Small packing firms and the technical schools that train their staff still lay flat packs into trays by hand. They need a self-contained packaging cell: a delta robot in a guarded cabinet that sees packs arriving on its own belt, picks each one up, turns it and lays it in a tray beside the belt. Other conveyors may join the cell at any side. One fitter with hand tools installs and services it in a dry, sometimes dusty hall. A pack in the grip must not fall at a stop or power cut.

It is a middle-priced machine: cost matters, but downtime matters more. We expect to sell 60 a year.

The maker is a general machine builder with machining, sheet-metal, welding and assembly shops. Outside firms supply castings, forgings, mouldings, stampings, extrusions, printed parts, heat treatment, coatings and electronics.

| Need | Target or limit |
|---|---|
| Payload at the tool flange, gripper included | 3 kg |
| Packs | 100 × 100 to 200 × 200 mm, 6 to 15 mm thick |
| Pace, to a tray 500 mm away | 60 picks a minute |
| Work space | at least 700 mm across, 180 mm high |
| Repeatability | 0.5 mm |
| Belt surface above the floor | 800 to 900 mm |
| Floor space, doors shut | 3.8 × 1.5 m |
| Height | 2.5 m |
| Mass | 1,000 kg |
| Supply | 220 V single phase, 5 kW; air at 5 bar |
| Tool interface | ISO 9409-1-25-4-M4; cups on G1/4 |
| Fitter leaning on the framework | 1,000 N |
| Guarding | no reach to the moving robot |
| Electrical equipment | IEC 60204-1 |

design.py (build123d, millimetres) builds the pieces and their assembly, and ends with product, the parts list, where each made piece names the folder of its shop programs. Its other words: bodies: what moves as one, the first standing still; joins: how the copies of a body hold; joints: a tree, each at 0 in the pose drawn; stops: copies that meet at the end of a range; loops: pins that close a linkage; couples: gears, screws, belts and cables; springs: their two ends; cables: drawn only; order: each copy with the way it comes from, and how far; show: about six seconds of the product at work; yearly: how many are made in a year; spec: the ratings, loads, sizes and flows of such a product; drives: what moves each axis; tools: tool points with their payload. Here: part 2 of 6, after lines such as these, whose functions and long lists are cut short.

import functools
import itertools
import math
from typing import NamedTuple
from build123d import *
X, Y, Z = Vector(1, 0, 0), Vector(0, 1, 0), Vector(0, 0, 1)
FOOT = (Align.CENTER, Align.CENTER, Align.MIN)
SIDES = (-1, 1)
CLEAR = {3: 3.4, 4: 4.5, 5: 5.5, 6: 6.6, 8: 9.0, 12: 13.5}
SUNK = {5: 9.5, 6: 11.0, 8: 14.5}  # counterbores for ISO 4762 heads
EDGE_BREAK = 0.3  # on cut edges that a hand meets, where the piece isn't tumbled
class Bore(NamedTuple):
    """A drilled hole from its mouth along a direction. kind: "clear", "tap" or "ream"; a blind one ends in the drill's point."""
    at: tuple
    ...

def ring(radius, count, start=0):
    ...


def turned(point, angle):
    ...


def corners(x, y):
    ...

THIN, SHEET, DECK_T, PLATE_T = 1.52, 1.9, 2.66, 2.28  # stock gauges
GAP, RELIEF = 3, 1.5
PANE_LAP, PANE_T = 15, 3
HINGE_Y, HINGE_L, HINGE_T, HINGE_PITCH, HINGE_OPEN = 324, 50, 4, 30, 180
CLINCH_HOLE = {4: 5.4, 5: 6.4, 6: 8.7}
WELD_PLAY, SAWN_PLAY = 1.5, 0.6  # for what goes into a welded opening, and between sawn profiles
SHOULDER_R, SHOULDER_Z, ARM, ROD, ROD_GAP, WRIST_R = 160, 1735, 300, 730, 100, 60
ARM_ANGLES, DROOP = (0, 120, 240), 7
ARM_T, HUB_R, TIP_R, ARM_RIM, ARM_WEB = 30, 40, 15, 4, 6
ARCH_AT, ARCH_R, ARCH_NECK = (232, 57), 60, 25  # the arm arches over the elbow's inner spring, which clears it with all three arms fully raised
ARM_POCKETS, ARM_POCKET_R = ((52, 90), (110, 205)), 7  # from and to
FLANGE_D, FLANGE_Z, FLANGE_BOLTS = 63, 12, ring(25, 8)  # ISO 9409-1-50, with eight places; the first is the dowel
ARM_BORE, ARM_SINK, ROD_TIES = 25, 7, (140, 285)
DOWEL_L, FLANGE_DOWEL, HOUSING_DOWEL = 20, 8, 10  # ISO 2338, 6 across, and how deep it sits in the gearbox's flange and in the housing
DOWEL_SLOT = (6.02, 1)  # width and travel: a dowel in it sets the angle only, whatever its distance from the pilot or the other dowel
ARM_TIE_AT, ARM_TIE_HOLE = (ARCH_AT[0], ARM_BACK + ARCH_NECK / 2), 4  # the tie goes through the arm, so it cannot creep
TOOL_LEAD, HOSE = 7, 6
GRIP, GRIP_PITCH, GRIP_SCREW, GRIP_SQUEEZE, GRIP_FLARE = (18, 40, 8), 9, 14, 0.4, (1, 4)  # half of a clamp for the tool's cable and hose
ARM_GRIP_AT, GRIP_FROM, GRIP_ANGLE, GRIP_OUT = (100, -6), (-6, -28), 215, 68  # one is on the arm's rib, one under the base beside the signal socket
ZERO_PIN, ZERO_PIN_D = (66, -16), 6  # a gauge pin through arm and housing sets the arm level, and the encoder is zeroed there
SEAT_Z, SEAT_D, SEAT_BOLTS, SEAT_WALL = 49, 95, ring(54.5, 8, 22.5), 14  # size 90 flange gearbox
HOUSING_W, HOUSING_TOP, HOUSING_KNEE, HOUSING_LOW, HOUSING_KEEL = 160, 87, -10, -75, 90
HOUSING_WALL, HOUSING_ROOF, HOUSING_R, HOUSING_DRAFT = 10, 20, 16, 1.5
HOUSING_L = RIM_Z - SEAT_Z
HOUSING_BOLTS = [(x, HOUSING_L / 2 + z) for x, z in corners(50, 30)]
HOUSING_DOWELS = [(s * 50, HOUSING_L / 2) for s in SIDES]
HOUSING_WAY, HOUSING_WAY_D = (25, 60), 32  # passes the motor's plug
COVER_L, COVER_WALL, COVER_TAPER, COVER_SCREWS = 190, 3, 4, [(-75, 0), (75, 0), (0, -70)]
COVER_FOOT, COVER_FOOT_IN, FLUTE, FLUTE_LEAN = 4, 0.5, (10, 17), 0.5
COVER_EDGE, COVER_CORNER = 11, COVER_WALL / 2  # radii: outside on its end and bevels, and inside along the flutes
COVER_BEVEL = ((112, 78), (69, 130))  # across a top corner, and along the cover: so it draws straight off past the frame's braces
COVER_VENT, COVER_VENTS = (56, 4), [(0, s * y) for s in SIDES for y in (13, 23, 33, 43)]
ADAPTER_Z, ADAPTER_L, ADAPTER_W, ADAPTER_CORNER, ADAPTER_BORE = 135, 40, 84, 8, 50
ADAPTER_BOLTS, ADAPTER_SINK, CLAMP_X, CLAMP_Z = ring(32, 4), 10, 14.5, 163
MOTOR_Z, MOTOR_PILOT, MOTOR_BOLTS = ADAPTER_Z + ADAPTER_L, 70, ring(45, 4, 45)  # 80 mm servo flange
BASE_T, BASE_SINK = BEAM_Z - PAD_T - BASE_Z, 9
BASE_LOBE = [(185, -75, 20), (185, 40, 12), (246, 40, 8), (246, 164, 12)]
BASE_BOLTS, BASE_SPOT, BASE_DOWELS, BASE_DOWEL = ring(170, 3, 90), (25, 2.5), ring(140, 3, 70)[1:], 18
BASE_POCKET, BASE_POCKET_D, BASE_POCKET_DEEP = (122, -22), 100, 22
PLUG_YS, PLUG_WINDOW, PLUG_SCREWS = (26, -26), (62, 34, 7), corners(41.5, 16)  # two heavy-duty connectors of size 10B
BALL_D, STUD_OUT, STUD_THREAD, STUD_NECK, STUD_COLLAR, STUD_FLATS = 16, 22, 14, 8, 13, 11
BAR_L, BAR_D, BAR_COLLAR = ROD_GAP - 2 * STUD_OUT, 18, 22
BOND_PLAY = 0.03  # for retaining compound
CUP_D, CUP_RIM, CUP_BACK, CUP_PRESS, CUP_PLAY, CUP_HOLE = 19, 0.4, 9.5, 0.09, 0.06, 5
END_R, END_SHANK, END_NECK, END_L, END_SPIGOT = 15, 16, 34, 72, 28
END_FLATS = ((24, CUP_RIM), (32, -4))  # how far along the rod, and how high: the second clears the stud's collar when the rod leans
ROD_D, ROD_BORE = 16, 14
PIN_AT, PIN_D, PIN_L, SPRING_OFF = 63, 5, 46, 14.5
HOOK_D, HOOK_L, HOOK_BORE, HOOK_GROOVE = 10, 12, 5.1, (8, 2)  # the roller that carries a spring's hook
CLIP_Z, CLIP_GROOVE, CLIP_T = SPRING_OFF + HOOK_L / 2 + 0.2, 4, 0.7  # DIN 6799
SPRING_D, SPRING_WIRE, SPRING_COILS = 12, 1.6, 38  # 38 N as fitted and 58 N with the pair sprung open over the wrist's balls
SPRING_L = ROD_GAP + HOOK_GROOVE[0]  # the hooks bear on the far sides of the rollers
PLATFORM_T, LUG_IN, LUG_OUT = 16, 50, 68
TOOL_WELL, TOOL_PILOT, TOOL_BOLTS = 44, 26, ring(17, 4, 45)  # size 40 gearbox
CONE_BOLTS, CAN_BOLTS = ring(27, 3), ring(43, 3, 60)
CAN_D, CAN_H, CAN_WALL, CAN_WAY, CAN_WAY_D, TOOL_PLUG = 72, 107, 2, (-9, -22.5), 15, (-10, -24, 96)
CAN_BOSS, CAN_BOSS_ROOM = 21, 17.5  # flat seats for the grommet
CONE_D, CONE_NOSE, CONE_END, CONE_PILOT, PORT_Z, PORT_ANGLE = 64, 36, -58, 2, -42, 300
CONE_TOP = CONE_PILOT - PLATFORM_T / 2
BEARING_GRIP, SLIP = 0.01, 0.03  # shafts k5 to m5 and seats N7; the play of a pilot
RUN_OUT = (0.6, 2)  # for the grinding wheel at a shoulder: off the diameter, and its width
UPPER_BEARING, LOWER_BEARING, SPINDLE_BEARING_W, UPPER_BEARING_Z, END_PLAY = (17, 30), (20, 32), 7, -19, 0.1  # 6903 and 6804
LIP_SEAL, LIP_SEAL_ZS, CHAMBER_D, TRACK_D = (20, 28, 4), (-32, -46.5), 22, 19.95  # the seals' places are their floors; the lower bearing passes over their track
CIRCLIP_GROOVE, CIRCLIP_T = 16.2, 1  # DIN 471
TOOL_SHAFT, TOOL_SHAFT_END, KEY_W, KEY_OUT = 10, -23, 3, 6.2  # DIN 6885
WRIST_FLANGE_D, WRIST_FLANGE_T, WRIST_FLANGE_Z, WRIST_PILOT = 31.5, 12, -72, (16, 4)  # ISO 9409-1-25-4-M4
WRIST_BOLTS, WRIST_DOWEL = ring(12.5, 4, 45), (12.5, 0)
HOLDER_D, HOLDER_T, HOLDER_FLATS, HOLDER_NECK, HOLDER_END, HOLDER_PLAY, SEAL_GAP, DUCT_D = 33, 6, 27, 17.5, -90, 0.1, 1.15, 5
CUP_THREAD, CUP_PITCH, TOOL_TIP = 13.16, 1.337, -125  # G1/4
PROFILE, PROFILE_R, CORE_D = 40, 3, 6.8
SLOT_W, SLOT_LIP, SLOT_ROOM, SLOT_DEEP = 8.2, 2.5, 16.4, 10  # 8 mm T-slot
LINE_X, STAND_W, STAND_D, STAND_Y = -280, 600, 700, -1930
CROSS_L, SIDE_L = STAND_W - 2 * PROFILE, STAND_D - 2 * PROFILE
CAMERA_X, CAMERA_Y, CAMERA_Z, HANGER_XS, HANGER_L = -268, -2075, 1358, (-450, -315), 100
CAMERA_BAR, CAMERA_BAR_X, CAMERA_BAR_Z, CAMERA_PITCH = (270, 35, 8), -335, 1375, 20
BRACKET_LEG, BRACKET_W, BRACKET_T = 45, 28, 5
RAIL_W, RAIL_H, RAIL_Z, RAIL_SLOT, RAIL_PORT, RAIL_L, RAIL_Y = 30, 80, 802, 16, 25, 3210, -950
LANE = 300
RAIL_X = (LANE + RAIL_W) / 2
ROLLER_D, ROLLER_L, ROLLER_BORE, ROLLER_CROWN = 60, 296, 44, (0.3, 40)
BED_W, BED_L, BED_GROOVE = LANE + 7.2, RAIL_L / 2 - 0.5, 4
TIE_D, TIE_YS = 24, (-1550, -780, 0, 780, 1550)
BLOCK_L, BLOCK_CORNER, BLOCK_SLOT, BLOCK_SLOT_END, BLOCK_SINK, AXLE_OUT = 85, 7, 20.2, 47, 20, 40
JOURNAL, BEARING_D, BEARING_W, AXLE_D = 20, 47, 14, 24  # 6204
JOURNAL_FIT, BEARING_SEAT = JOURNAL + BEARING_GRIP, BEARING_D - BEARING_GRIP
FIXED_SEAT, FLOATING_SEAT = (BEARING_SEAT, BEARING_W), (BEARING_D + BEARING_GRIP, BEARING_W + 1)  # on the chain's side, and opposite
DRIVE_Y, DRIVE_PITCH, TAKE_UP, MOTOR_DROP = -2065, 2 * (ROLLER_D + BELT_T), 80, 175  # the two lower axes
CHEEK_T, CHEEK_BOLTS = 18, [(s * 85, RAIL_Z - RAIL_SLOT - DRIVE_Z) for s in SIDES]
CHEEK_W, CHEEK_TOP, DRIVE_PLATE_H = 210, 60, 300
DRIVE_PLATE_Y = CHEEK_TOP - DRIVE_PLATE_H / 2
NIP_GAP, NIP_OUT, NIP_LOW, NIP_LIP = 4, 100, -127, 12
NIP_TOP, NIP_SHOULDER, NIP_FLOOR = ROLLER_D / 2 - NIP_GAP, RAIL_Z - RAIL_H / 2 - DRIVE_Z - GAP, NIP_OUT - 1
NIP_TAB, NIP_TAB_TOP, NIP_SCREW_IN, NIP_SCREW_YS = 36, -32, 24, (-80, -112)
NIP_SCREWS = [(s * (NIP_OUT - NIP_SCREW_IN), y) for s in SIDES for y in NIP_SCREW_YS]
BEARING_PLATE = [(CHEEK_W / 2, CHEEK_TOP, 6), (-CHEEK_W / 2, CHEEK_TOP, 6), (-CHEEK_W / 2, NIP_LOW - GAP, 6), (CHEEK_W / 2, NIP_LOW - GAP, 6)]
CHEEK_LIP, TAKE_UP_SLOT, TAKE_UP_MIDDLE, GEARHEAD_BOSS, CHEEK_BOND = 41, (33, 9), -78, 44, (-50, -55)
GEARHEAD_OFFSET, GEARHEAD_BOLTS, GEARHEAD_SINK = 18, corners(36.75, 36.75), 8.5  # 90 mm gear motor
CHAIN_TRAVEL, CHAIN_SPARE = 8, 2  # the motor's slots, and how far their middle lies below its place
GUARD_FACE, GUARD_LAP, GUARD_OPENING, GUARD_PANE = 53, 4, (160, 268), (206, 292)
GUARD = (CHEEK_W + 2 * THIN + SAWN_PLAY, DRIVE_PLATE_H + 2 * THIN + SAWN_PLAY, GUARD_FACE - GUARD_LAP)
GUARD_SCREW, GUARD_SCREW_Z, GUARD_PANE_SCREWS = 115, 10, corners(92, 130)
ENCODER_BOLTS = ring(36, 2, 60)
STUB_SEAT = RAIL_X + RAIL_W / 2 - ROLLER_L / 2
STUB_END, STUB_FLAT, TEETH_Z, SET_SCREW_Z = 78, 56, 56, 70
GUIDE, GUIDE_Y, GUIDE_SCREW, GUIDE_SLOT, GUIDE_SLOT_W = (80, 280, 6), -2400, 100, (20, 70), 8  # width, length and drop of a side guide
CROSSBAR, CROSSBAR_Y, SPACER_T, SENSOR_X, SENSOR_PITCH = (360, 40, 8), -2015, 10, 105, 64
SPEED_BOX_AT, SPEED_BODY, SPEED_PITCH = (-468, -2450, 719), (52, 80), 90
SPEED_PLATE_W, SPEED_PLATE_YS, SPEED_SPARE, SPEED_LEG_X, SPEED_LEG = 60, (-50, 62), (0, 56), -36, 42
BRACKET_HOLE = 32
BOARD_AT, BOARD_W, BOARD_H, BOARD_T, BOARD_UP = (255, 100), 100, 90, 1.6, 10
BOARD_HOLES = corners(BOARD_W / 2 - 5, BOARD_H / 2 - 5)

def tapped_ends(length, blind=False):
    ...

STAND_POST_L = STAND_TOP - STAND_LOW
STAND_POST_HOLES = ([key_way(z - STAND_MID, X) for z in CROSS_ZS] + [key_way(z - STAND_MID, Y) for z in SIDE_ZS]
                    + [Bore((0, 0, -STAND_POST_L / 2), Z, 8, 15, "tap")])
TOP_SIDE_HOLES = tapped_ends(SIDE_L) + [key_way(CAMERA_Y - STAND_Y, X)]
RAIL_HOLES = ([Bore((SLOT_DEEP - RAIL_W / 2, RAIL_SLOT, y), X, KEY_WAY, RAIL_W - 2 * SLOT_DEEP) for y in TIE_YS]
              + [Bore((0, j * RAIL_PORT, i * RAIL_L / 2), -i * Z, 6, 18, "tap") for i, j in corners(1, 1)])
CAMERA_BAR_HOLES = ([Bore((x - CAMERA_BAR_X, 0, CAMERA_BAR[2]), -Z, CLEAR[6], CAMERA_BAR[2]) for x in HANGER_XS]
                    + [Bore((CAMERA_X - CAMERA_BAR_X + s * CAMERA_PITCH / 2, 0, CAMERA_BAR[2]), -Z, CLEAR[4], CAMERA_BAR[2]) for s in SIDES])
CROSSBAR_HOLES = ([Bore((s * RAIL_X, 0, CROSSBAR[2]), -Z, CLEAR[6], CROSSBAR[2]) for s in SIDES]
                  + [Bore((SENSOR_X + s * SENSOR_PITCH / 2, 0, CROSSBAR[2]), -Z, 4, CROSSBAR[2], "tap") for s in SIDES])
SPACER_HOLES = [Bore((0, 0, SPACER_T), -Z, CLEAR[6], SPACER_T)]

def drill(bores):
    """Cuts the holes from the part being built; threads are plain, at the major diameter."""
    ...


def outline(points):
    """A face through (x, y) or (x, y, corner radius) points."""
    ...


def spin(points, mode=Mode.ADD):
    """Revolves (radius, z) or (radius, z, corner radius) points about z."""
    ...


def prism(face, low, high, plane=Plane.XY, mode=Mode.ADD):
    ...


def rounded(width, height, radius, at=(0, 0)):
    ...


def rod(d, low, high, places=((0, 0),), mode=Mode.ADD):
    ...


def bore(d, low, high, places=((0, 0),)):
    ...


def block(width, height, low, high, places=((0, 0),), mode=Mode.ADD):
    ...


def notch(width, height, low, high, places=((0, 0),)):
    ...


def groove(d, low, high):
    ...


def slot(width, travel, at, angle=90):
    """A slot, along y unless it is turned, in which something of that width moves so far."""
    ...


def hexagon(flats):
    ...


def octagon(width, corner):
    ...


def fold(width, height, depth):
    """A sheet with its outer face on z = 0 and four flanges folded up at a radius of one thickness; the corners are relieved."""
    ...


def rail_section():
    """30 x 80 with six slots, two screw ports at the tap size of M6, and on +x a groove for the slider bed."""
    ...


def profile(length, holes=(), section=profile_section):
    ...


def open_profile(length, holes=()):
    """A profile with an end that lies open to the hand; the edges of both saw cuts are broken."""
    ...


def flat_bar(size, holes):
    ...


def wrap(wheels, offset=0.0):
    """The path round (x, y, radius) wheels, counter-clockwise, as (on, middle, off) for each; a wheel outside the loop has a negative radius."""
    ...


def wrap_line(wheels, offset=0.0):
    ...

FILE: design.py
def make_brake_board():
    with BuildPart() as part:
        block(BOARD_W, BOARD_H, 0, BOARD_T)
        bore(3.2, 0, BOARD_T, BOARD_HOLES)
    return part.part


# ================================================================ robot. A drive's pieces: z along the shoulder, y up, x toward the middle
def under_base(points):
    """Where (x, z) points on a housing's top lie on the base plate, for all three drives."""
    return [turned((SHOULDER_R - x, SEAT_Z + z), a) for a in ARM_ANGLES for x, z in points]


BASE_OUTLINE = [(*turned(p[:2], a), p[2]) for a in ARM_ANGLES for p in BASE_LOBE]
BASE_POCKETS = [turned(BASE_POCKET, a) for a in ARM_ANGLES]
BASE_DOWEL_HOLES = [Bore((*p, BASE_T), -Z, 8, BASE_DOWEL + 1, "ream", True) for p in BASE_DOWELS]  # blind, so that no dowel can drop on the belt
BASE_SLOT_DEEP = DOWEL_L - HOUSING_DOWEL + 1
BASE_WINDOWS, BASE_PLUG_SCREWS = [(0, y) for y in PLUG_YS], [(x, at + y) for at in PLUG_YS for x, y in PLUG_SCREWS]
BASE_PLUG_HOLES = [Bore((*p, BASE_T), -Z, 4, 10, "tap", True) for p in BASE_PLUG_SCREWS]
BASE_GRIP = Pos(*GRIP_FROM) * Rot(0, 0, GRIP_ANGLE) * Pos(GRIP_OUT, 0)
BASE_GRIP_HOLES = [Bore(tuple((BASE_GRIP * Pos(0, s * GRIP_SCREW)).position), Z, 4, BASE_T - BASE_POCKET_DEEP, "tap") for s in SIDES]


def base_slots():
    """For each housing's second dowel; they point at the first, which stands in a reamed hole."""
    return [slot(*DOWEL_SLOT, at, a) for at, a in zip(under_base(HOUSING_DOWELS[1:]), ARM_ANGLES)]


def make_robot_base():
    with BuildPart() as part:
        prism(outline(BASE_OUTLINE), 0, BASE_T)
        for at in BASE_WINDOWS:
            prism(rounded(*PLUG_WINDOW, at), 0, BASE_T, mode=Mode.SUBTRACT)
        bore(BASE_POCKET_D, BASE_T - BASE_POCKET_DEEP, BASE_T, BASE_POCKETS)
        bore(CLEAR[12], 0, BASE_T, BASE_BOLTS)
        bore(BASE_SPOT[0], 0, BASE_SPOT[1], BASE_BOLTS)
        drill(BASE_DOWEL_HOLES + BASE_PLUG_HOLES + BASE_GRIP_HOLES)
        bore(6, 0, BASE_T, under_base(HOUSING_DOWELS[:1]))
        for face in base_slots():
            prism(face, 0, BASE_SLOT_DEEP, mode=Mode.SUBTRACT)
        bore(CLEAR[8], 0, BASE_T, under_base(HOUSING_BOLTS))
        bore(SUNK[8], BASE_T - BASE_SINK, BASE_T, under_base(HOUSING_BOLTS))
    return part.part


def drive_section(inset, top, top_radius=0):
    """The outline of housing and cover, inset from that of their joint face."""
    slope = math.atan2((HOUSING_W - HOUSING_KEEL) / 2, HOUSING_KNEE - HOUSING_LOW)
    w, r = HOUSING_W / 2 - inset, max(HOUSING_R - inset, 4)
    knee = HOUSING_KNEE + inset * math.tan(slope / 2)
    keel = HOUSING_KEEL / 2 - inset * math.tan((math.pi / 2 - slope) / 2)
    right = [(keel, HOUSING_LOW + inset, r), (w, knee, r), (w, top, top_radius)]
    return outline(right + [(-x, y, k) for x, y, k in right[::-1]])


def drawn_in(z):
    return (HOUSING_L - z) * math.tan(math.radians(HOUSING_DRAFT))


def housing_outside(stock=0.0):
    """The drafted body; a casting has machining stock on its seat, rim and top."""
    lean = drawn_in(-2 * stock) if stock else 0
    with BuildPart() as part:
        loft([Plane.XY.offset(z) * drive_section(drawn_in(z), HOUSING_TOP + top) for z, top in ((-stock, stock), (HOUSING_L + stock, stock + lean))], ruled=True)
    return part.part


def housing_room(stock=0.0):
    with BuildPart() as part:
        loft([Plane.XY.offset(z) * drive_section(HOUSING_WALL + drawn_in(z), HOUSING_TOP - HOUSING_ROOF - drawn_in(z), 8) for z in (SEAT_WALL, HOUSING_L + stock)], ruled=True)
        fillet(part.edges().group_by(Axis.Z)[0], 3)
    return part.part


HOUSING_SEAT_HOLES = [Bore((*p, 0), Z, 5, SEAT_WALL, "tap") for p in SEAT_BOLTS]
HOUSING_ZERO_HOLE = Bore((*turned(ZERO_PIN, 180), 0), Z, ZERO_PIN_D, 8, "ream", True)
HOUSING_RIM_HOLES = [Bore((*p, HOUSING_L), -Z, 4, 11, "tap", True) for p in COVER_SCREWS]
HOUSING_TOP_HOLES = ([Bore((x, HOUSING_TOP, z), -Y, 8, HOUSING_ROOF + 3, "tap") for x, z in HOUSING_BOLTS]
                     + [Bore((x, HOUSING_TOP, z), -Y, 6, HOUSING_DOWEL + 1, "ream", True) for x, z in HOUSING_DOWELS])
HOUSING_WAY_HOLE = Bore((HOUSING_W / 2, *HOUSING_WAY), -X, HOUSING_WAY_D, HOUSING_WALL + 3)


def make_drive_housing():
    with BuildPart() as part:
        add(housing_outside())
        add(housing_room(), mode=Mode.SUBTRACT)
        bore(SEAT_D, 0, SEAT_WALL)
        with Locations((0, 0, 0)):
            Cone(SEAT_D / 2 + 0.5, SEAT_D / 2, 0.5, align=FOOT, mode=Mode.SUBTRACT)
        drill(HOUSING_SEAT_HOLES + HOUSING_RIM_HOLES + HOUSING_TOP_HOLES + [HOUSING_WAY_HOLE, HOUSING_ZERO_HOLE])
    return part.part


def creases(part):
    """The edges above z = 0 at which two faces meet at an angle."""
    def sharp(edge):
        a, b = [face.normal_at(edge @ 0.5) for face in part.faces() if edge in face.edges()]
        return a.get_angle(b) > 10
    return [edge for edge in part.edges() if edge.center().Z > 0.1 and sharp(edge)]


def cover_body(wall):
    """The cover's outside, or with a wall its inside; three flutes lead a 250 mm hex driver to the screws. Its corners are one wall rounder outside than inside."""
    with BuildPart() as part:
        loft([Plane.XY.offset(z) * drive_section(wall + inset, HOUSING_TOP - 2 - wall - inset, HOUSING_R - wall - inset) for z, inset in ((0, 0), (COVER_L - wall, COVER_TAPER))], ruled=True)
        (high, start), (low, knee) = COVER_BEVEL
        lean = wall * math.tan(math.atan2(high - low, knee - start) / 2)
        bevel = outline([(2 * high - low - wall, 2 * start - knee - lean), (low - wall, knee - lean, 20 + wall), (low - wall - 1, COVER_L + 1), (2 * high, COVER_L + 1)])
        for angle in (45, 135):
            prism(bevel, -HOUSING_W, HOUSING_W, Plane.XZ.rotated((0, 0, angle)), Mode.SUBTRACT)
        fillet(creases(part.part), COVER_EDGE - wall)
        for x, y in COVER_SCREWS:
            flute = Pos(x, y) * Rot(0, 0, math.degrees(math.atan2(y, x)))
            ends = ((-1, FLUTE[0] + 2 * wall, 0), (COVER_L + 1, FLUTE[1] + 2 * wall, FLUTE_LEAN))
            loft([Pos(0, 0, z) * flute * rounded(w + 20, w, w / 2, (10 - inward, 0)) for z, w, inward in ends], ruled=True, mode=Mode.SUBTRACT)
        fillet(creases(part.part), COVER_CORNER + COVER_WALL - wall)
        if not wall:  # the screws' feet close the flutes at the rim
            loft([Plane.XY.offset(z) * drive_section(COVER_FOOT_IN + COVER_TAPER * z / COVER_L, 2 * FLUTE[0]) for z in (0, COVER_FOOT)], ruled=True)
    return part.part


def cover_vents(mode):
    for at in COVER_VENTS:
        prism(rounded(*COVER_VENT, 1.5, at), COVER_L - COVER_WALL, COVER_L, mode=mode)


def make_motor_cover():
    with BuildPart() as part:
        add(cover_body(0))
        add(cover_body(COVER_WALL), mode=Mode.SUBTRACT)
        bore(CLEAR[4], 0, COVER_FOOT, COVER_SCREWS)
        cover_vents(Mode.SUBTRACT)
    return part.part


ADAPTER_MOTOR_HOLES = [Bore((*p, ADAPTER_L), -Z, 5, 14, "tap", True) for p in MOTOR_BOLTS]
ADAPTER_PLUG_HOLE = Bore((CLAMP_X, -ADAPTER_W / 2, CLAMP_Z - ADAPTER_Z), Y, 10, 28, "tap")


def make_motor_adapter():
    with BuildPart() as part:
        prism(outline(octagon(ADAPTER_W, ADAPTER_CORNER)), 0, ADAPTER_L)
        bore(ADAPTER_BORE, 0, ADAPTER_L)
        bore(MOTOR_PILOT, ADAPTER_L - 4, ADAPTER_L)
        bore(CLEAR[5], 0, ADAPTER_L, ADAPTER_BOLTS)
        bore(SUNK[5], ADAPTER_L - ADAPTER_SINK, ADAPTER_L, ADAPTER_BOLTS)
        drill(ADAPTER_MOTOR_HOLES + [ADAPTER_PLUG_HOLE])
    return part.part


ARM_WHEELS = [(0, 0, HUB_R), (*ARCH_AT, ARCH_R + ARCH_NECK), (ARM, 0, TIP_R), (*ARCH_AT, -ARCH_R)]  # y is down


def arm_outline():
    return Face(wrap_line(ARM_WHEELS))


def arm_pockets():
    """Each follows the arm's back and its underside, a rim inside them."""
    hub, back, _, under = wrap(ARM_WHEELS, -ARM_RIM)

    def on(start, end, x):
        return x, start[1] + (end[1] - start[1]) * (x - start[0]) / (end[0] - start[0]), ARM_POCKET_R
    return [[on(hub[2], back[0], a), on(hub[2], back[0], b), on(hub[0], under[2], b), on(hub[0], under[2], a)] for a, b in ARM_POCKETS]


ARM_SLOT_FLOOR = FLANGE_Z + FLANGE_DOWEL - DOWEL_L - 1
ARM_GRIP_HOLES = [Bore((ARM_GRIP_AT[0], ARM_GRIP_AT[1] + s * GRIP_SCREW, -ARM_T / 2), Z, 4, 11, "tap", True) for s in SIDES]


def arm_slot():
    """For the dowel in the gearbox's flange; it points at the pilot, which alone centres the arm."""
    return slot(*DOWEL_SLOT, FLANGE_BOLTS[0], 0)


def make_upper_arm():
    h = ARM_T / 2
    with BuildPart() as part:
        prism(arm_outline(), -h, h)
        for pocket in arm_pockets():
            prism(outline(pocket), ARM_WEB / 2, h, mode=Mode.SUBTRACT)
            prism(outline(pocket), -h, -ARM_WEB / 2, mode=Mode.SUBTRACT)
        bore(FLANGE_D, FLANGE_Z, h)  # pilot on the gearbox's flange
        bore(ARM_BORE, -h, h)
        prism(arm_slot(), ARM_SLOT_FLOOR, FLANGE_Z, mode=Mode.SUBTRACT)
        drill(ARM_GRIP_HOLES)
        bore(CLEAR[6], -h, h, FLANGE_BOLTS[1:])
        bore(SUNK[6], -h, ARM_SINK - h, FLANGE_BOLTS[1:])
        bore(BAR_D, -h, h, [(ARM, 0)])
        bore(ZERO_PIN_D, -h, h, [ZERO_PIN])
        bore(ARM_TIE_HOLE, -h, h, [ARM_TIE_AT])
    return part.part


GRIP_WAYS = {TOOL_LEAD: -GRIP_PITCH / 2, HOSE: GRIP_PITCH / 2}


def make_cable_grip():
    """Two of these meet on z = 0 and squeeze the cable and the hose, which run along x; the grooves flare at both ends."""
    (length, width, height), (flare, run) = GRIP, GRIP_FLARE
    with BuildPart() as part:
        prism(rounded(length, width, 3), -height, 0)
        for d, y in GRIP_WAYS.items():
            r = (d - GRIP_SQUEEZE) / 2
            half = [(length / 2 - run, y + r), (length / 2, y + r + flare), (length / 2, y)]
            revolve(outline(half + [(-x, v) for x, v in half[::-1]]), Axis((0, y, 0), X), mode=Mode.SUBTRACT)
        bore(CLEAR[4], -height, 0, [(0, s * GRIP_SCREW) for s in SIDES])
    return part.part


BAR_PROFILE = [(BAR_D / 2 - 0.6, BAR_L / 2), (BAR_D / 2 - 0.1, BAR_L / 2 - 0.5), (BAR_D / 2 - 0.1, ARM_T / 2 + 1), ((BAR_D - BOND_PLAY) / 2, ARM_T / 2), ((BAR_D - BOND_PLAY) / 2, -ARM_T / 2),
               (BAR_COLLAR / 2, -ARM_T / 2), (BAR_COLLAR / 2, 0.5 - BAR_L / 2), (BAR_COLLAR / 2 - 0.5, -BAR_L / 2)]
BAR_HOLES = [Bore((0, 0, s * BAR_L / 2), -s * Z, 8, STUD_THREAD + 3, "tap") for s in SIDES]


def make_elbow_bar():
    with BuildPart() as part:
        spin([(0, BAR_L / 2), *BAR_PROFILE, (0, -BAR_L / 2)])
        bore(CORE_D, -BAR_L / 2, BAR_L / 2)
        drill(BAR_HOLES)
    return part.part


STUD_BLEND, STUD_CONE, STUD_RELIEF = 2, (-13, -17), (6.2, 2.5)
STUD_BLEND_Z = -math.sqrt((BALL_D / 2 + STUD_BLEND) ** 2 - (STUD_NECK / 2 + STUD_BLEND) ** 2)


def make_ball_stud():
    r, neck, collar, tip = BALL_D / 2, STUD_NECK / 2, STUD_COLLAR / 2, -STUD_OUT - STUD_THREAD
    f = r / (r + STUD_BLEND)
    touch = ((neck + STUD_BLEND) * f, STUD_BLEND_Z * f)
    with BuildPart() as part:
        with BuildSketch(Plane.XZ):
            with BuildLine():
                ThreePointArc((0, r), (r, 0), touch)
                RadiusArc(touch, (neck, STUD_BLEND_Z), -STUD_BLEND)
                Polyline((neck, STUD_BLEND_Z), (neck, STUD_CONE[0]), (collar, STUD_CONE[1]), (collar, -STUD_OUT), (STUD_RELIEF[0] / 2, -STUD_OUT),
                         (STUD_RELIEF[0] / 2, -STUD_OUT - STUD_RELIEF[1]), (4, -STUD_OUT - STUD_RELIEF[1]), (4, tip + 1), (3, tip), (0, tip), (0, r))
            make_face()
        revolve(axis=Axis.Z)
        notch(4, STUD_COLLAR, -STUD_OUT, STUD_CONE[0], [(s * (STUD_FLATS / 2 + 2), 0) for s in SIDES])
    return part.part


END_TANGENT = math.degrees(math.atan2(END_SHANK / 2, END_NECK) + math.acos(END_R / math.hypot(END_SHANK / 2, END_NECK)))
END_TOUCH = polar(END_R, END_TANGENT)  # along the rod and across it, where the cone leaves the round head
END_SPIGOT_D, END_HOLLOW = ROD_BORE - 0.15, Bore((END_L + END_SPIGOT, 0, 0), -X, 9, 27, blind=True)  # bond line
END_HOLES = [Bore((0, 0, CUP_BACK), Z, 9, END_R - CUP_BACK), Bore((PIN_AT, -END_SHANK / 2, 0), Y, PIN_D, END_SHANK, "ream")]  # through the first, an 8 mm punch pushes a worn cup out
END_PROFILE = [(END_L + END_SPIGOT, END_SPIGOT_D / 2 - 0.8), (END_L + END_SPIGOT - 0.8, END_SPIGOT_D / 2), (END_L, END_SPIGOT_D / 2), (END_L, END_SHANK / 2), (END_NECK, END_SHANK / 2), END_TOUCH]


def make_rod_end():
    """The ball's centre is the origin; the rod runs along +x, and the cup opens toward -z."""
    with BuildPart() as part:
        with BuildSketch(Plane.XZ):
            with BuildLine():
                ThreePointArc((-END_R, 0), (0, -END_R), (END_TOUCH[0], -END_TOUCH[1]))
                Polyline(*[(x, -r) for x, r in END_PROFILE[::-1]], (END_L + END_SPIGOT, 0), (-END_R, 0))
            make_face()
        revolve(axis=Axis.X)
        for reach, height in END_FLATS:
            notch(reach + END_R + 1, 2 * END_R + 2, -END_R - 1, height, [((reach - END_R - 1) / 2, 0)])
        bore(CUP_D, 0, CUP_BACK)
        drill([END_HOLLOW, *END_HOLES])
    return part.part


CUP_SEAT = (BALL_D + CUP_PLAY + CUP_PRESS) / 2  # pressed in, the thin wall closes by the whole press fit and leaves the play


def make_ball_cup():
    r = (CUP_D + CUP_PRESS) / 2
    with BuildPart() as part:
        spin([(0, CUP_RIM), (r, CUP_RIM), (r, CUP_BACK - 0.5), (r - 0.5, CUP_BACK), (0, CUP_BACK)])
        Sphere(CUP_SEAT, mode=Mode.SUBTRACT)
        bore(CUP_HOLE, 0, CUP_BACK)
    return part.part


PIN_GROOVE = (CLIP_Z, CLIP_Z + CLIP_T + 0.05)


def make_spring_pin():
    r, h = (PIN_D - BOND_PLAY) / 2, PIN_L / 2
    with BuildPart() as part:
        spin([(0, h), (r - 0.4, h), (r, h - 0.4), (r, 0.4 - h), (r - 0.4, -h), (0, -h)])
        for s in SIDES:
            groove(CLIP_GROOVE, *[s * z for z in PIN_GROOVE])
    return part.part


def make_hook_roller():
    """The hook stays still in its groove, and the roller turns on the pin as the forearm skews."""
    root, width = HOOK_GROOVE
    with BuildPart() as part:
        rod(HOOK_D, -HOOK_L / 2, HOOK_L / 2)
        bore(HOOK_BORE, -HOOK_L / 2, HOOK_L / 2)
        groove(root, -width / 2, width / 2)
    return part.part


def make_rod_spring():
    with BuildPart() as part:
        rod(SPRING_D, 0, SPRING_L)
        bore(SPRING_D - 2 * SPRING_WIRE, 0, SPRING_L)
    return part.part


PLATFORM_OUTLINE = [(*turned((x, y * BAR_L / 2), a), r) for a in ARM_ANGLES for x, y, r in ((LUG_IN, -1, 3.5), (LUG_OUT, -1, 1), (LUG_OUT, 1, 1), (LUG_IN, 1, 3.5))]
PLATFORM_STUD_HOLES = [Bore((*turned((WRIST_R, s * BAR_L / 2), a), 0), Vector(*polar(1, a - s * 90)), 8, STUD_THREAD + 2, "tap", True) for a in ARM_ANGLES for s in SIDES]
PLATFORM_CAN_HOLES = [Bore((*p, PLATFORM_T / 2), -Z, 3, 8, "tap", True) for p in CAN_BOLTS]
PLATFORM_WINDOWS, PLATFORM_WINDOW_D = ring(43, 3), 13


def make_platform():
    h = PLATFORM_T / 2
    with BuildPart() as part:
        prism(outline(PLATFORM_OUTLINE), -h, h)
        bore(TOOL_WELL, 0, h)
        bore(TOOL_PILOT, -h, 0)
        bore(CONE_D, -h, CONE_TOP)  # pilot for the cone
        bore(CLEAR[4], -h, h, TOOL_BOLTS + CONE_BOLTS)
        bore(PLATFORM_WINDOW_D, -h, h, PLATFORM_WINDOWS)
        drill(PLATFORM_STUD_HOLES + PLATFORM_CAN_HOLES)
    return part.part


LOWER_FLOOR = CONE_END + SPINDLE_BEARING_W + END_PLAY
CONE_OUTSIDE = [(CONE_NOSE / 2 - 0.5, CONE_END), (CONE_NOSE / 2, CONE_END + 0.5), (CONE_NOSE / 2, -36), ((CONE_D - SLIP) / 2, -22), ((CONE_D - SLIP) / 2, CONE_TOP - 0.5), (CONE_D / 2 - 0.5, CONE_TOP)]


def cone_seats(bearing, mouth, floor, seal_floor):
    """From one end inward: a sliding seat for the bearing's outer ring, then the seal's seat; each has a lead-in."""
    r, seal, inward = (bearing[1] + BOND_PLAY) / 2, LIP_SEAL[1] / 2, math.copysign(0.3, floor - mouth)
    return [(r + 0.3, mouth), (r, mouth + inward), (r, floor), (seal + 0.3, floor), (seal, floor + inward), (seal, seal_floor), (CHAMBER_D / 2, seal_floor)]


CONE_ROOM = [(22, CONE_TOP), (22, CONE_TOP - 5), *cone_seats(UPPER_BEARING, CONE_TOP - 5, UPPER_BEARING_Z, LIP_SEAL_ZS[0])]

CONE_SEAT = cone_seats(LOWER_BEARING, CONE_END, LOWER_FLOOR, LIP_SEAL_ZS[1])
CONE_HOLES = [Bore((*p, CONE_TOP), -Z, 4, 13, "tap", True) for p in CONE_BOLTS]
PORT_OUT = Vector(*polar(1, PORT_ANGLE))
CONE_SPOT = Bore((*polar(CONE_NOSE / 2, PORT_ANGLE), PORT_Z), -PORT_OUT, 11, 1)  # seat for the fitting's seal
CONE_PORT = Bore(tuple(Vector(CONE_SPOT.at) - PORT_OUT * CONE_SPOT.depth), -PORT_OUT, 5, 6.5, "tap")


def make_tool_cone():
    with BuildPart() as part:
        spin(CONE_OUTSIDE + CONE_ROOM + CONE_SEAT[::-1])
        drill([*CONE_HOLES, CONE_SPOT, CONE_PORT])
    return part.part


UPPER_JOURNAL, LOWER_JOURNAL = UPPER_BEARING[0] + BEARING_GRIP, LOWER_BEARING[0] + BEARING_GRIP
CIRCLIP_Z, FLANGE_BACK, PILOT_FLOOR = UPPER_BEARING_Z + SPINDLE_BEARING_W, WRIST_FLANGE_Z + WRIST_FLANGE_T, WRIST_FLANGE_Z + WRIST_PILOT[1]
SPINDLE_TOP, SPINDLE_NECK, TRACK_TOP, TRACK_FOOT = -8.5, 19, -27, CONE_END + SPINDLE_BEARING_W
SPINDLE_PROFILE = [(UPPER_JOURNAL / 2 - 0.5, SPINDLE_TOP), (UPPER_JOURNAL / 2, SPINDLE_TOP - 1), (UPPER_JOURNAL / 2, UPPER_BEARING_Z), (SPINDLE_NECK / 2, UPPER_BEARING_Z),
                   (SPINDLE_NECK / 2, TRACK_TOP + 1.5), (TRACK_D / 2, TRACK_TOP), (TRACK_D / 2, TRACK_FOOT + 1), (LOWER_JOURNAL / 2, TRACK_FOOT), (LOWER_JOURNAL / 2, CONE_END),
                   (11.5, CONE_END), (11.5, FLANGE_BACK, 1), (WRIST_FLANGE_D / 2, FLANGE_BACK), (WRIST_FLANGE_D / 2, WRIST_FLANGE_Z)]
SPINDLE_PILOT = [(WRIST_PILOT[0] / 2 + 0.3, WRIST_FLANGE_Z), (WRIST_PILOT[0] / 2, WRIST_FLANGE_Z + 0.3), (WRIST_PILOT[0] / 2, PILOT_FLOOR, 0.5), (DUCT_D / 2, PILOT_FLOOR)]
SPINDLE_GROOVES = [(CIRCLIP_GROOVE, CIRCLIP_Z, CIRCLIP_Z + CIRCLIP_T + 0.1), (UPPER_BEARING[0] - RUN_OUT[0], UPPER_BEARING_Z, UPPER_BEARING_Z + 1.3), (LOWER_BEARING[0] - RUN_OUT[0], CONE_END, CONE_END + 1.3)]
SPINDLE_SOCKET = Bore((0, 0, SPINDLE_TOP), -Z, TOOL_SHAFT + 0.1, SPINDLE_TOP - TOOL_SHAFT_END + 2, blind=True)
SOCKET_MOUTH = [(SPINDLE_SOCKET.d / 2 + 0.4, SPINDLE_TOP), (SPINDLE_SOCKET.d / 2, SPINDLE_TOP - 0.4)]
KEYWAY, KEYWAY_END = (KEY_W + 0.02, KEY_OUT + 0.3), TOOL_SHAFT_END
SPINDLE_DUCT = Bore((0, 0, WRIST_FLANGE_Z), Z, DUCT_D, PORT_Z - WRIST_FLANGE_Z + 2, blind=True)
SPINDLE_HOLES = [Bore((SPINDLE_NECK / 2, 0, TOOL_SHAFT_END + 0.5), -X, 4, 7),  # the keyway's tool runs out into it
                 Bore((*polar(TRACK_D / 2, PORT_ANGLE), PORT_Z), -PORT_OUT, 3, TRACK_D / 2 - 1),
                 *[Bore((*p, WRIST_FLANGE_Z), Z, 4, 7.5, "tap", True) for p in WRIST_BOLTS], Bore((*WRIST_DOWEL, WRIST_FLANGE_Z), Z, 4, 6, "ream", True)]


def make_tool_spindle():
    with BuildPart() as part:
        spin([(0, SOCKET_MOUTH[1][1]), *SOCKET_MOUTH[::-1], *SPINDLE_PROFILE, *SPINDLE_PILOT, (0, PILOT_FLOOR)])
        for sizes in SPINDLE_GROOVES:
            groove(*sizes)
        drill([SPINDLE_SOCKET, SPINDLE_DUCT])
        notch(KEYWAY[1], KEYWAY[0], KEYWAY_END, SPINDLE_TOP, [(KEYWAY[1] / 2, 0)])
        drill(SPINDLE_HOLES)
    return part.part


HOLDER_BACK, HOLDER_SEAT, HOLDER_SPIGOT = WRIST_FLANGE_Z - HOLDER_T, PILOT_FLOOR - SEAL_GAP, (WRIST_PILOT[0] - HOLDER_PLAY) / 2
HOLDER_TOP = [(4.7, PILOT_FLOOR - 0.2), (4.7, HOLDER_SEAT), (HOLDER_SPIGOT - 0.4, HOLDER_SEAT), (HOLDER_SPIGOT, HOLDER_SEAT - 0.4), (HOLDER_SPIGOT, WRIST_FLANGE_Z), (HOLDER_D / 2, WRIST_FLANGE_Z)]
HOLDER_FOOT = [(HOLDER_NECK / 2, HOLDER_END), (HOLDER_NECK / 2, HOLDER_BACK), (HOLDER_D / 2, HOLDER_BACK)]
HOLDER_THREAD = Bore((0, 0, HOLDER_END), Z, CUP_THREAD, 10, "tap", True, CUP_PITCH)
HOLDER_DOWEL = Bore((*WRIST_DOWEL, WRIST_FLANGE_Z), -Z, 4, HOLDER_T, "ream")


def make_cup_holder():
    """Its nose keeps the O-ring from being sucked in; a spanner on its flats holds the axis while a cup is changed."""
    with BuildPart() as part:
        spin([(DUCT_D / 2, HOLDER_TOP[0][1]), *HOLDER_TOP, *HOLDER_FOOT[::-1], (DUCT_D / 2, HOLDER_END)])
        notch(HOLDER_D, 4, HOLDER_BACK, WRIST_FLANGE_Z, [(0, s * (HOLDER_FLATS / 2 + 2)) for s in SIDES])
        bore(CLEAR[4], HOLDER_BACK, WRIST_FLANGE_Z, WRIST_BOLTS)
        drill([HOLDER_THREAD, HOLDER_DOWEL])
    return part.part


def make_tool_can():
    r = CAN_D / 2
    with BuildPart() as part:
        spin([(0, 0), (r, 0), (r - 1, CAN_H, 7), (0, CAN_H)])
        for a in ARM_ANGLES:
            prism(Rot(0, 0, a + 60) * rounded(18, 11, 4.5, (39, 0)), 0, 3)
        rod(CAN_BOSS, CAN_H - 10, CAN_H, [CAN_WAY])
        spin([(0, 0), (r - CAN_WALL, 0), (r - 1 - CAN_WALL, CAN_H - CAN_WALL, 5), (0, CAN_H - CAN_WALL)], Mode.SUBTRACT)
        bore(CLEAR[3], 0, 3, CAN_BOLTS)
        bore(CAN_BOSS_ROOM, CAN_H - 10, CAN_H - CAN_WALL, [CAN_WAY])
        bore(CAN_WAY_D, CAN_H - 10, CAN_H, [CAN_WAY])  # passes the motor's plug, and lets its heat out
    return part.part


# ================================================================ stand and conveyor
def make_stand_post():
    return open_profile(STAND_POST_L, STAND_POST_HOLES)


def make_cross_rail():
    return profile(CROSS_L, tapped_ends(CROSS_L))


def make_side_rail():
    return profile(SIDE_L, tapped_ends(SIDE_L))


def make_top_side_rail():
    return profile(SIDE_L, TOP_SIDE_HOLES)


def make_hanger():
    return open_profile(HANGER_L)


def make_side_guide():
    """z = 0 lies on the conveyor's rail, x points away from the belt, and the lip ends 2 above the belt."""
    (width, length, drop), (near, far), t = GUIDE, GUIDE_SLOT, THIN
    with BuildPart() as part:
        prism(outline([(0, -drop), (t, -drop), (t, 0, t), (width, 0), (width, t), (0, t, 2 * t)]), -length / 2, length / 2, Plane.XZ)
        prism(rounded(2 * width, length, 8), -drop - 1, t + 1, mode=Mode.INTERSECT)
        for s in SIDES:
            prism(slot(GUIDE_SLOT_W, far - near, ((near + far) / 2, s * GUIDE_SCREW), 0), 0, t, mode=Mode.SUBTRACT)
    return part.part


def make_conveyor_rail():
    return profile(RAIL_L, RAIL_HOLES, rail_section)


def make_camera_bar():
    return flat_bar(CAMERA_BAR, CAMERA_BAR_HOLES)


def make_crossbar():
    """It bridges the belt 18 above it, which is the most that a piece may stand."""
    with BuildPart() as part:
        add(flat_bar(CROSSBAR, CROSSBAR_HOLES))
        low, *_, high = part.edges().group_by(Axis.X)
        chamfer(low + high, EDGE_BREAK)
    return part.part


SPACER = (RAIL_W, CROSSBAR[1], SPACER_T)


def make_crossbar_spacer():
    return flat_bar(SPACER, SPACER_HOLES)


def make_tie_rod():
    with BuildPart() as part:
        rod(TIE_D, -LANE / 2, LANE / 2)
        drill(tapped_ends(LANE, True))
    return part.part


def make_slider_bed():
    with BuildPart() as part:
        prism(rounded(BED_W, BED_L, 2), 0, SHEET)
    return part.part


def block_outline():
    h, c, s = RAIL_H / 2, BLOCK_CORNER, BLOCK_SLOT / 2
    with BuildSketch() as face:
        add(outline([(0, -h), (BLOCK_L - c, -h), (BLOCK_L, c - h), (BLOCK_L, h - c), (BLOCK_L - c, h), (0, h)]))
        SlotCenterToCenter(2 * BLOCK_SLOT_END, 2 * s, mode=Mode.SUBTRACT)
    return face.sketch


BLOCK_SINKS = [Bore((BLOCK_L, y, 0), -X, SUNK[6], BLOCK_SINK) for y in (-RAIL_PORT, 0, RAIL_PORT)]
BLOCK_HOLES = [Bore((0, s * RAIL_PORT, 0), X, 7, BLOCK_L - BLOCK_SINK) for s in SIDES]
BLOCK_PULL = Bore((BLOCK_L - BLOCK_SINK, 0, 0), -X, CLEAR[6], BLOCK_L - BLOCK_SINK - BLOCK_SLOT_END)


def make_end_block():
    with BuildPart() as part:
        prism(block_outline(), -RAIL_W / 2, RAIL_W / 2)
        drill(BLOCK_SINKS + BLOCK_HOLES + [BLOCK_PULL])
    return part.part


ROLLER_OUTSIDE = [(ROLLER_D / 2 - ROLLER_CROWN[0] - 0.5, ROLLER_L / 2), (ROLLER_D / 2 - ROLLER_CROWN[0], ROLLER_L / 2 - 0.5), (ROLLER_D / 2, ROLLER_L / 2 - ROLLER_CROWN[1])]
ROLLER_SEAT = [(BEARING_D / 2 + 0.5, ROLLER_L / 2), (BEARING_SEAT / 2, ROLLER_L / 2 - 0.5), (BEARING_SEAT / 2, ROLLER_L / 2 - BEARING_W), (ROLLER_BORE / 2, ROLLER_L / 2 - BEARING_W)]


def make_roller():
    half = ROLLER_OUTSIDE[::-1] + ROLLER_SEAT
    with BuildPart() as part:
        spin(half + [(r, -z) for r, z in half[::-1]])
    return part.part


AXLE_HALF = RAIL_X + RAIL_W / 2
AXLE_PROFILE = [(JOURNAL / 2 - 0.6, AXLE_HALF), (JOURNAL / 2 - 0.05, AXLE_HALF - 0.6), (JOURNAL / 2 - 0.05, ROLLER_L / 2 + 1), (JOURNAL_FIT / 2, ROLLER_L / 2),
                (JOURNAL_FIT / 2, ROLLER_L / 2 - BEARING_W), (AXLE_D / 2, ROLLER_L / 2 - BEARING_W)]
AXLE_RUN_OUT = (JOURNAL - RUN_OUT[0], ROLLER_L / 2 - BEARING_W, ROLLER_L / 2 - BEARING_W + RUN_OUT[1])
END_AXLE_HOLES = [Bore((JOURNAL / 2, 0, s * RAIL_X), -X, 6, JOURNAL, "tap") for s in SIDES]
TAKE_UP_HOLES = [Bore((0, 0, s * AXLE_HALF), -s * Z, 8, 16, "tap", True) for s in SIDES]


def axle(holes):
    with BuildPart() as part:
        spin([(0, AXLE_HALF), *AXLE_PROFILE, *[(r, -z) for r, z in AXLE_PROFILE[::-1]], (0, -AXLE_HALF)])
        for s in SIDES:
            groove(AXLE_RUN_OUT[0], s * AXLE_RUN_OUT[1], s * AXLE_RUN_OUT[2])
        drill(holes)
    return part.part


def make_end_axle():
    return axle(END_AXLE_HOLES)


def make_take_up_axle():
    return axle(TAKE_UP_HOLES)


STUB_PRESS, STUB_RUN_OUT = 0.08, (JOURNAL - RUN_OUT[0], STUB_SEAT, STUB_SEAT + RUN_OUT[1])
STUB_PROFILE = [(JOURNAL / 2 - 0.6, STUB_END), (JOURNAL / 2 - 0.02, STUB_END - 0.6), (JOURNAL / 2 - 0.02, STUB_SEAT + BEARING_W + 1), (JOURNAL_FIT / 2, STUB_SEAT + BEARING_W), (JOURNAL_FIT / 2, STUB_SEAT),
                (13, STUB_SEAT), (13, 0, 2), ((BEARING_D + STUB_PRESS) / 2, 0), ((BEARING_D + STUB_PRESS) / 2, 1.5 - BEARING_W), (BEARING_D / 2 - 0.5, -BEARING_W)]


def make_stub_shaft():
    with BuildPart() as part:
        spin([(0, STUB_END), *STUB_PROFILE, (0, -BEARING_W)])
        groove(*STUB_RUN_OUT)
        notch(2, JOURNAL, STUB_FLAT, STUB_END, [(JOURNAL / 2, 0)])
    return part.part


DRIVE_AXES = [(s * DRIVE_PITCH / 2, 0) for s in SIDES]
GEARHEAD_SCREWS = [(x + GEARHEAD_OFFSET, y - MOTOR_DROP) for x, y in GEARHEAD_BOLTS]  # clear of the chain
GEARHEAD_SLOTS, GEARHEAD_WAY, GEARHEAD_SINK_W = [(x, y - CHAIN_SPARE) for x, y in GEARHEAD_SCREWS], (0, -MOTOR_DROP - CHAIN_SPARE), 13
DRIVE_PLATE = [(i * CHEEK_W / 2, DRIVE_PLATE_Y + j * DRIVE_PLATE_H / 2, 6) for i, j in ((1, 1), (-1, 1), (-1, -1), (1, -1))]
DRIVE_PLATE_HOLES = [Bore((i * CHEEK_W / 2, DRIVE_PLATE_Y + j * GUARD_SCREW, GUARD_SCREW_Z), -i * X, 4, 11, "tap", True) for i, j in corners(1, 1)]
BEARING_PLATE_HOLES = [Bore((*p, CHEEK_T), -Z, 4, CHEEK_T, "tap") for p in (*[(DRIVE_PITCH / 2 + x, y) for x, y in ENCODER_BOLTS], CHEEK_BOND)]


def take_up_slot():
    return slot(TAKE_UP_SLOT[1], TAKE_UP_SLOT[0] - TAKE_UP_SLOT[1], (0, TAKE_UP_MIDDLE))


def cheek(points, seat):
    """A side plate of the centre drive: z = 0 is its inner face."""
    prism(outline(points), 0, CHEEK_T)
    bore(seat[0], 0, seat[1], DRIVE_AXES)
    bore(CHEEK_LIP, 0, CHEEK_T, DRIVE_AXES)
    bore(CLEAR[6], 0, CHEEK_T, CHEEK_BOLTS)
    bore(CLEAR[4], 0, CHEEK_T, NIP_SCREWS)
    prism(take_up_slot(), 0, CHEEK_T, mode=Mode.SUBTRACT)


def make_drive_plate():
    with BuildPart() as part:
        cheek(DRIVE_PLATE, FIXED_SEAT)
        bore(GEARHEAD_BOSS, 0, CHEEK_T, [GEARHEAD_WAY])
        for at in GEARHEAD_SLOTS:
            prism(slot(CLEAR[6], CHAIN_TRAVEL, at), 0, CHEEK_T, mode=Mode.SUBTRACT)
            prism(slot(GEARHEAD_SINK_W, CHAIN_TRAVEL, at), CHEEK_T - GEARHEAD_SINK, CHEEK_T, mode=Mode.SUBTRACT)
        drill(DRIVE_PLATE_HOLES)
    return part.part


def make_bearing_plate():
    with BuildPart() as part:
        cheek(BEARING_PLATE, FLOATING_SEAT)
        drill(BEARING_PLATE_HOLES)
    return part.part


GUARD_HOLES = [Bore((i * GUARD[0] / 2, j * GUARD_SCREW, GUARD_FACE - GUARD_SCREW_Z), -i * X, CLEAR[4], THIN) for i, j in corners(1, 1)]


def make_chain_guard():
    """With its window off, chain and belt are tensioned, and the chain changed, through the opening."""
    with BuildPart() as part:
        fold(*GUARD)
        prism(rounded(*GUARD_OPENING, 10), 0, THIN, mode=Mode.SUBTRACT)
        bore(CLINCH_HOLE[4], 0, THIN, GUARD_PANE_SCREWS)
        drill(GUARD_HOLES)
    return part.part


def make_guard_window():
    with BuildPart() as part:
        prism(rounded(*GUARD_PANE, 8), 0, PANE_T)
        bore(CLEAR[5], 0, PANE_T, GUARD_PANE_SCREWS)
    return part.part


NIP_HALF, NIP_LIP_HALF = AXLE_HALF - SAWN_PLAY / 2, LANE / 2 - 1
NIP_WALL_HALF, NIP_TAB_LOW = NIP_HALF - 2 * THIN - RELIEF, NIP_LOW + 2 * THIN + RELIEF
NIP_HOLES = [Bore((s * NIP_HALF, y, NIP_SCREW_IN), -s * X, CLINCH_HOLE[4], THIN) for s in SIDES for y in NIP_SCREW_YS]


def make_nip_guard():
    """z = 0 is its wall's outer face, and y is up. Its lip stands between the rails, 4 under the belt; its floor meets the other guard's under the take-up roller."""
    t = THIN
    floor = [(NIP_SHOULDER, 0), (NIP_SHOULDER, t), (NIP_LOW + t, t, t), (NIP_LOW + t, NIP_FLOOR), (NIP_LOW, NIP_FLOOR), (NIP_LOW, 0, 2 * t)]
    lip = [(NIP_SHOULDER, 0), (NIP_TOP, 0, 2 * t), (NIP_TOP, NIP_LIP), (NIP_TOP - t, NIP_LIP), (NIP_TOP - t, t, t), (NIP_SHOULDER, t)]
    tab = [(NIP_HALF, 0, 2 * t), (NIP_HALF, NIP_TAB), (NIP_HALF - t, NIP_TAB), (NIP_HALF - t, t, t)]
    with BuildPart() as part:
        prism(outline(floor), -NIP_WALL_HALF, NIP_WALL_HALF, Plane.YZ)
        prism(outline(lip), -NIP_LIP_HALF, NIP_LIP_HALF, Plane.YZ)
        prism(outline(tab + [(-p[0], *p[1:]) for p in tab[::-1]]), -NIP_TAB_TOP, -NIP_TAB_LOW, Plane.XZ)
        drill(NIP_HOLES)
    return part.part


SPEED_SCREWS = [(0, s * SPEED_PITCH / 2) for s in SIDES]
SPEED_CUT = (SPEED_BODY[0] + 1, SPEED_BODY[1] + 1, 1)
SPEED_LEG_TOP = SPEED_BOX_AT[2] - RAIL_Z + RAIL_H / 2
SPEED_LEG_HOLE = Bore((SPEED_LEG_X, SPEED_LEG_TOP + BRACKET_HOLE, LINE_X - RAIL_X - SPEED_BOX_AT[0]), X, CLINCH_HOLE[6], SHEET)


def make_speed_bracket():
    """z = 0 is behind the controller's dial, and y is down; the leg's upper edge bears on the conveyor's rail."""
    (top, low), x, t = SPEED_PLATE_YS, SPEED_LEG_X, SHEET
    with BuildPart() as part:
        prism(outline([(0, 0), (0, t), (x + t, t, t), (x + t, SPEED_LEG), (x, SPEED_LEG), (x, 0, 2 * t)]), -low, -SPEED_LEG_TOP, Plane.XZ)
        block(SPEED_PLATE_W, low - top, 0, t, [(0, (top + low) / 2)])
        prism(rounded(*SPEED_CUT), 0, t, mode=Mode.SUBTRACT)
        bore(CLEAR[4], 0, t, [*SPEED_SCREWS, SPEED_SPARE])
        drill([SPEED_LEG_HOLE])
    return part.part


# ================================================================ standard parts
def cap_screw(d, length):
    head, key = {3: (5.5, 2.5), 4: (7, 3), 5: (8.5, 4), 6: (10, 5), 8: (13, 6), 12: (18, 10)}[d]
    c = min(0.12 * d, 0.6)
    with BuildPart() as part:
        spin([(0, -length), (d / 2 - c, -length), (d / 2, c - length), (d / 2, 0), (head / 2, 0), (head / 2, 0.9 * d), (head / 2 - 0.09 * d, d), (0, d)])
        prism(hexagon(key), 0.45 * d, d, mode=Mode.SUBTRACT)
    return part.part


def button_screw(d, length):
    head, key, h, c = {3: 5.7, 4: 7.6, 5: 9.5, 6: 10.5, 8: 14}[d], {3: 2, 4: 2.5, 5: 3, 6: 4, 8: 5}[d], 0.55 * d, min(0.12 * d, 0.6)
    with BuildPart() as part:
        spin([(0, -length), (d / 2 - c, -length), (d / 2, c - length), (d / 2, 0), (head / 2, 0), (head / 2, 0.15 * h), (0.45 * head, 0.4 * h), (0.35 * head, 0.75 * h), (0.22 * head, h), (0, h)])
        prism(hexagon(key), 0.4 * h, h, mode=Mode.SUBTRACT)
    return part.part


def sunk_screw(d, length):
    with BuildPart() as part:
        spin([(0, -length), (0.4 * d, -length), (d / 2, 0.1 * d - length), (d / 2, -0.62 * d), (1.12 * d, 0), (0, 0)])
        prism(hexagon(0.6 * d), -0.44 * d, 0, mode=Mode.SUBTRACT)
    return part.part


def set_screw(d, length):
    c = min(0.12 * d, 0.6)
    with BuildPart() as part:
        spin([(0, -length), (d / 2 - c, -length), (d / 2, c - length), (d / 2, 0), (0, 0)])
        prism(hexagon(d / 2), -0.39 * min(d, length), 0, mode=Mode.SUBTRACT)
    return part.part


def dowel(d, length):
    c = min(0.1 * d, 0.6)
    with BuildPart() as part:
        spin([(0, 0), (d / 2 - c, 0), (d / 2, c), (d / 2, length - c), (d / 2 - c, length), (0, length)])
    return part.part


def bush(inside, outside, low, high):
    with BuildPart() as part:
        rod(outside, low, high)
        bore(inside, low, high)
    return part.part


def make_e_clip():
    """Its mouth opens toward +x."""
    with BuildPart() as part:
        add(bush(CLIP_GROOVE, 9, 0, CLIP_T))
        notch(9, 3.6, 0, CLIP_T, [(4.5, 0)])
    return part.part


def make_circlip():
    with BuildPart() as part:
        add(bush(CIRCLIP_GROOVE, 20.6, 0, CIRCLIP_T))
        rod(4.4, 0, CIRCLIP_T, corners(10.4, 2.8)[2:])
        notch(13, 1.2, 0, CIRCLIP_T, [(6.5, 0)])
        bore(1.7, 0, CIRCLIP_T, corners(10.4, 2.8)[2:])
    return part.part


def lip_seal(shaft, outside, width):
    """The lip points toward +z."""
    r = shaft / 2
    with BuildPart() as part:
        spin([(r + 0.6, 0), (outside / 2, 0), (outside / 2, width), (outside / 2 - 1.2, width), (outside / 2 - 1.2, 1.2), (r + 1.4, 1.2), (r + 1, width - 0.6), (r - 0.2, width - 1)])
    return part.part


def shoulder_screw(d, shoulder, length):
    """ISO 7379; z = 0 is the shoulder's end, which bears on the work."""
    with BuildPart() as part:
        spin([(0, -11), (d / 2 - 0.6, -11), (d / 2, -10.4), (d / 2, 0), (shoulder / 2 - 0.01, 0), (shoulder / 2 - 0.01, length), (6.5, length), (6.5, length + 5), (6, length + 5.5), (0, length + 5.5)])
        prism(hexagon(4), length + 2.2, length + 5.5, mode=Mode.SUBTRACT)
    return part.part


def clinch_nut(d):
    with BuildPart() as part:
        body, height, shank = {4: (7.9, 2, 0.9), 5: (8.7, 2, 0.9), 6: (11, 4, 0.9)}[d]
        rod(body, 0, height)
        rod(CLINCH_HOLE[d], -shank, 0)
        bore(d, -shank, height)
    return part.part


def lock_nut(d, flats, height):
    with BuildPart() as part:
        prism(hexagon(flats), 0, height)
        bore(d, 0, height)
    return part.part


def hammer_nut(d):
    """z = 0 is the profile's face, x runs along its slot; the nut drops in and turns a quarter."""
    with BuildPart() as part:
        spin([(d / 2, -1), (3.9, -1), (3.9, -SLOT_LIP), (7.9, -SLOT_LIP), (7.9, -5.6), (4.5, -9), (d / 2, -9)])
        block(7.8, 20, -10, 0, mode=Mode.INTERSECT)
    return part.part


def o_ring(inside, cord):
    with BuildPart() as part:
        Torus((inside + cord) / 2, cord / 2)
    return part.part


def gland(d, flats, cable):
    with BuildPart() as part:
        spin([(0, -8), (d / 2, -8), (d / 2, 5.5), (0.56 * flats, 5.5), (0.56 * flats, 17), (d / 2, 22), (0, 22)])
        prism(hexagon(flats), 0, 3.5)
        bore(cable, -8, 22)
    return part.part


def grommet(d, wall, lip=2):
    with BuildPart() as part:
        spin([(d / 2 - 2, -1.5), (d / 2 + 2, -1.5), (d / 2 + 2, 0), (d / 2, 0), (d / 2, wall), (d / 2 + lip, wall), (d / 2 + lip, wall + 1.5), (d / 2 - 2, wall + 1.5)])
    return part.part


def make_corner_bracket():
    """Its legs lie on z = 0 and against x = 0."""
    a, t = BRACKET_LEG, BRACKET_T
    with BuildPart() as part:
        prism(outline([(0, 0), (a, 0), (a, t), (t, a), (0, a)]), -BRACKET_W / 2, BRACKET_W / 2, Plane.XZ)
        prism(outline([(t, t), (a, t), (a, a), (t, a)]), 2.5 - BRACKET_W / 2, BRACKET_W / 2 - 2.5, Plane.XZ, Mode.SUBTRACT)
        prism(rounded(20, CLEAR[6], 3.2, (26, 0)), 0, t, mode=Mode.SUBTRACT)
        prism(rounded(CLEAR[6], 20, 3.2, (0, 26)), 0, t, Plane.YZ, Mode.SUBTRACT)
    return part.part


# ================================================================ door furniture and controls: z = 0 is the door's outer face
def hinge_leaf(reach, moving):
    t, h, side = HINGE_T, HINGE_L / 2, 1 if moving else -1
    pin = Plane((0, 0, -t), x_dir=X, z_dir=Y)
    with BuildPart() as part:
        prism(outline([(side * (t + 0.3), -h), (side * (reach + 10), -h, 3), (side * (reach + 10), h, 3), (side * (t + 0.3), h)]), -t, 0)
        for low, high in [(-h / 2, h / 2)] if moving else [(-h, -h / 2 - 0.1), (h / 2 + 0.1, h)]:
            block(t + 1, high - low, -t, 0, [(side * (t + 1) / 2, (low + high) / 2)])
            with Locations(pin):
                rod(2 * t, low, high)
        with Locations(pin):
            rod(4.1 if moving else 4, -h, h, mode=Mode.SUBTRACT if moving else Mode.ADD)
        with Locations(*[(side * reach, s * HINGE_PITCH / 2, -t) for s in SIDES]):
            Cone(5.6, 2.75, 2.85, align=FOOT, mode=Mode.SUBTRACT)
            Cylinder(2.75, t, align=FOOT, mode=Mode.SUBTRACT)
    return part.part
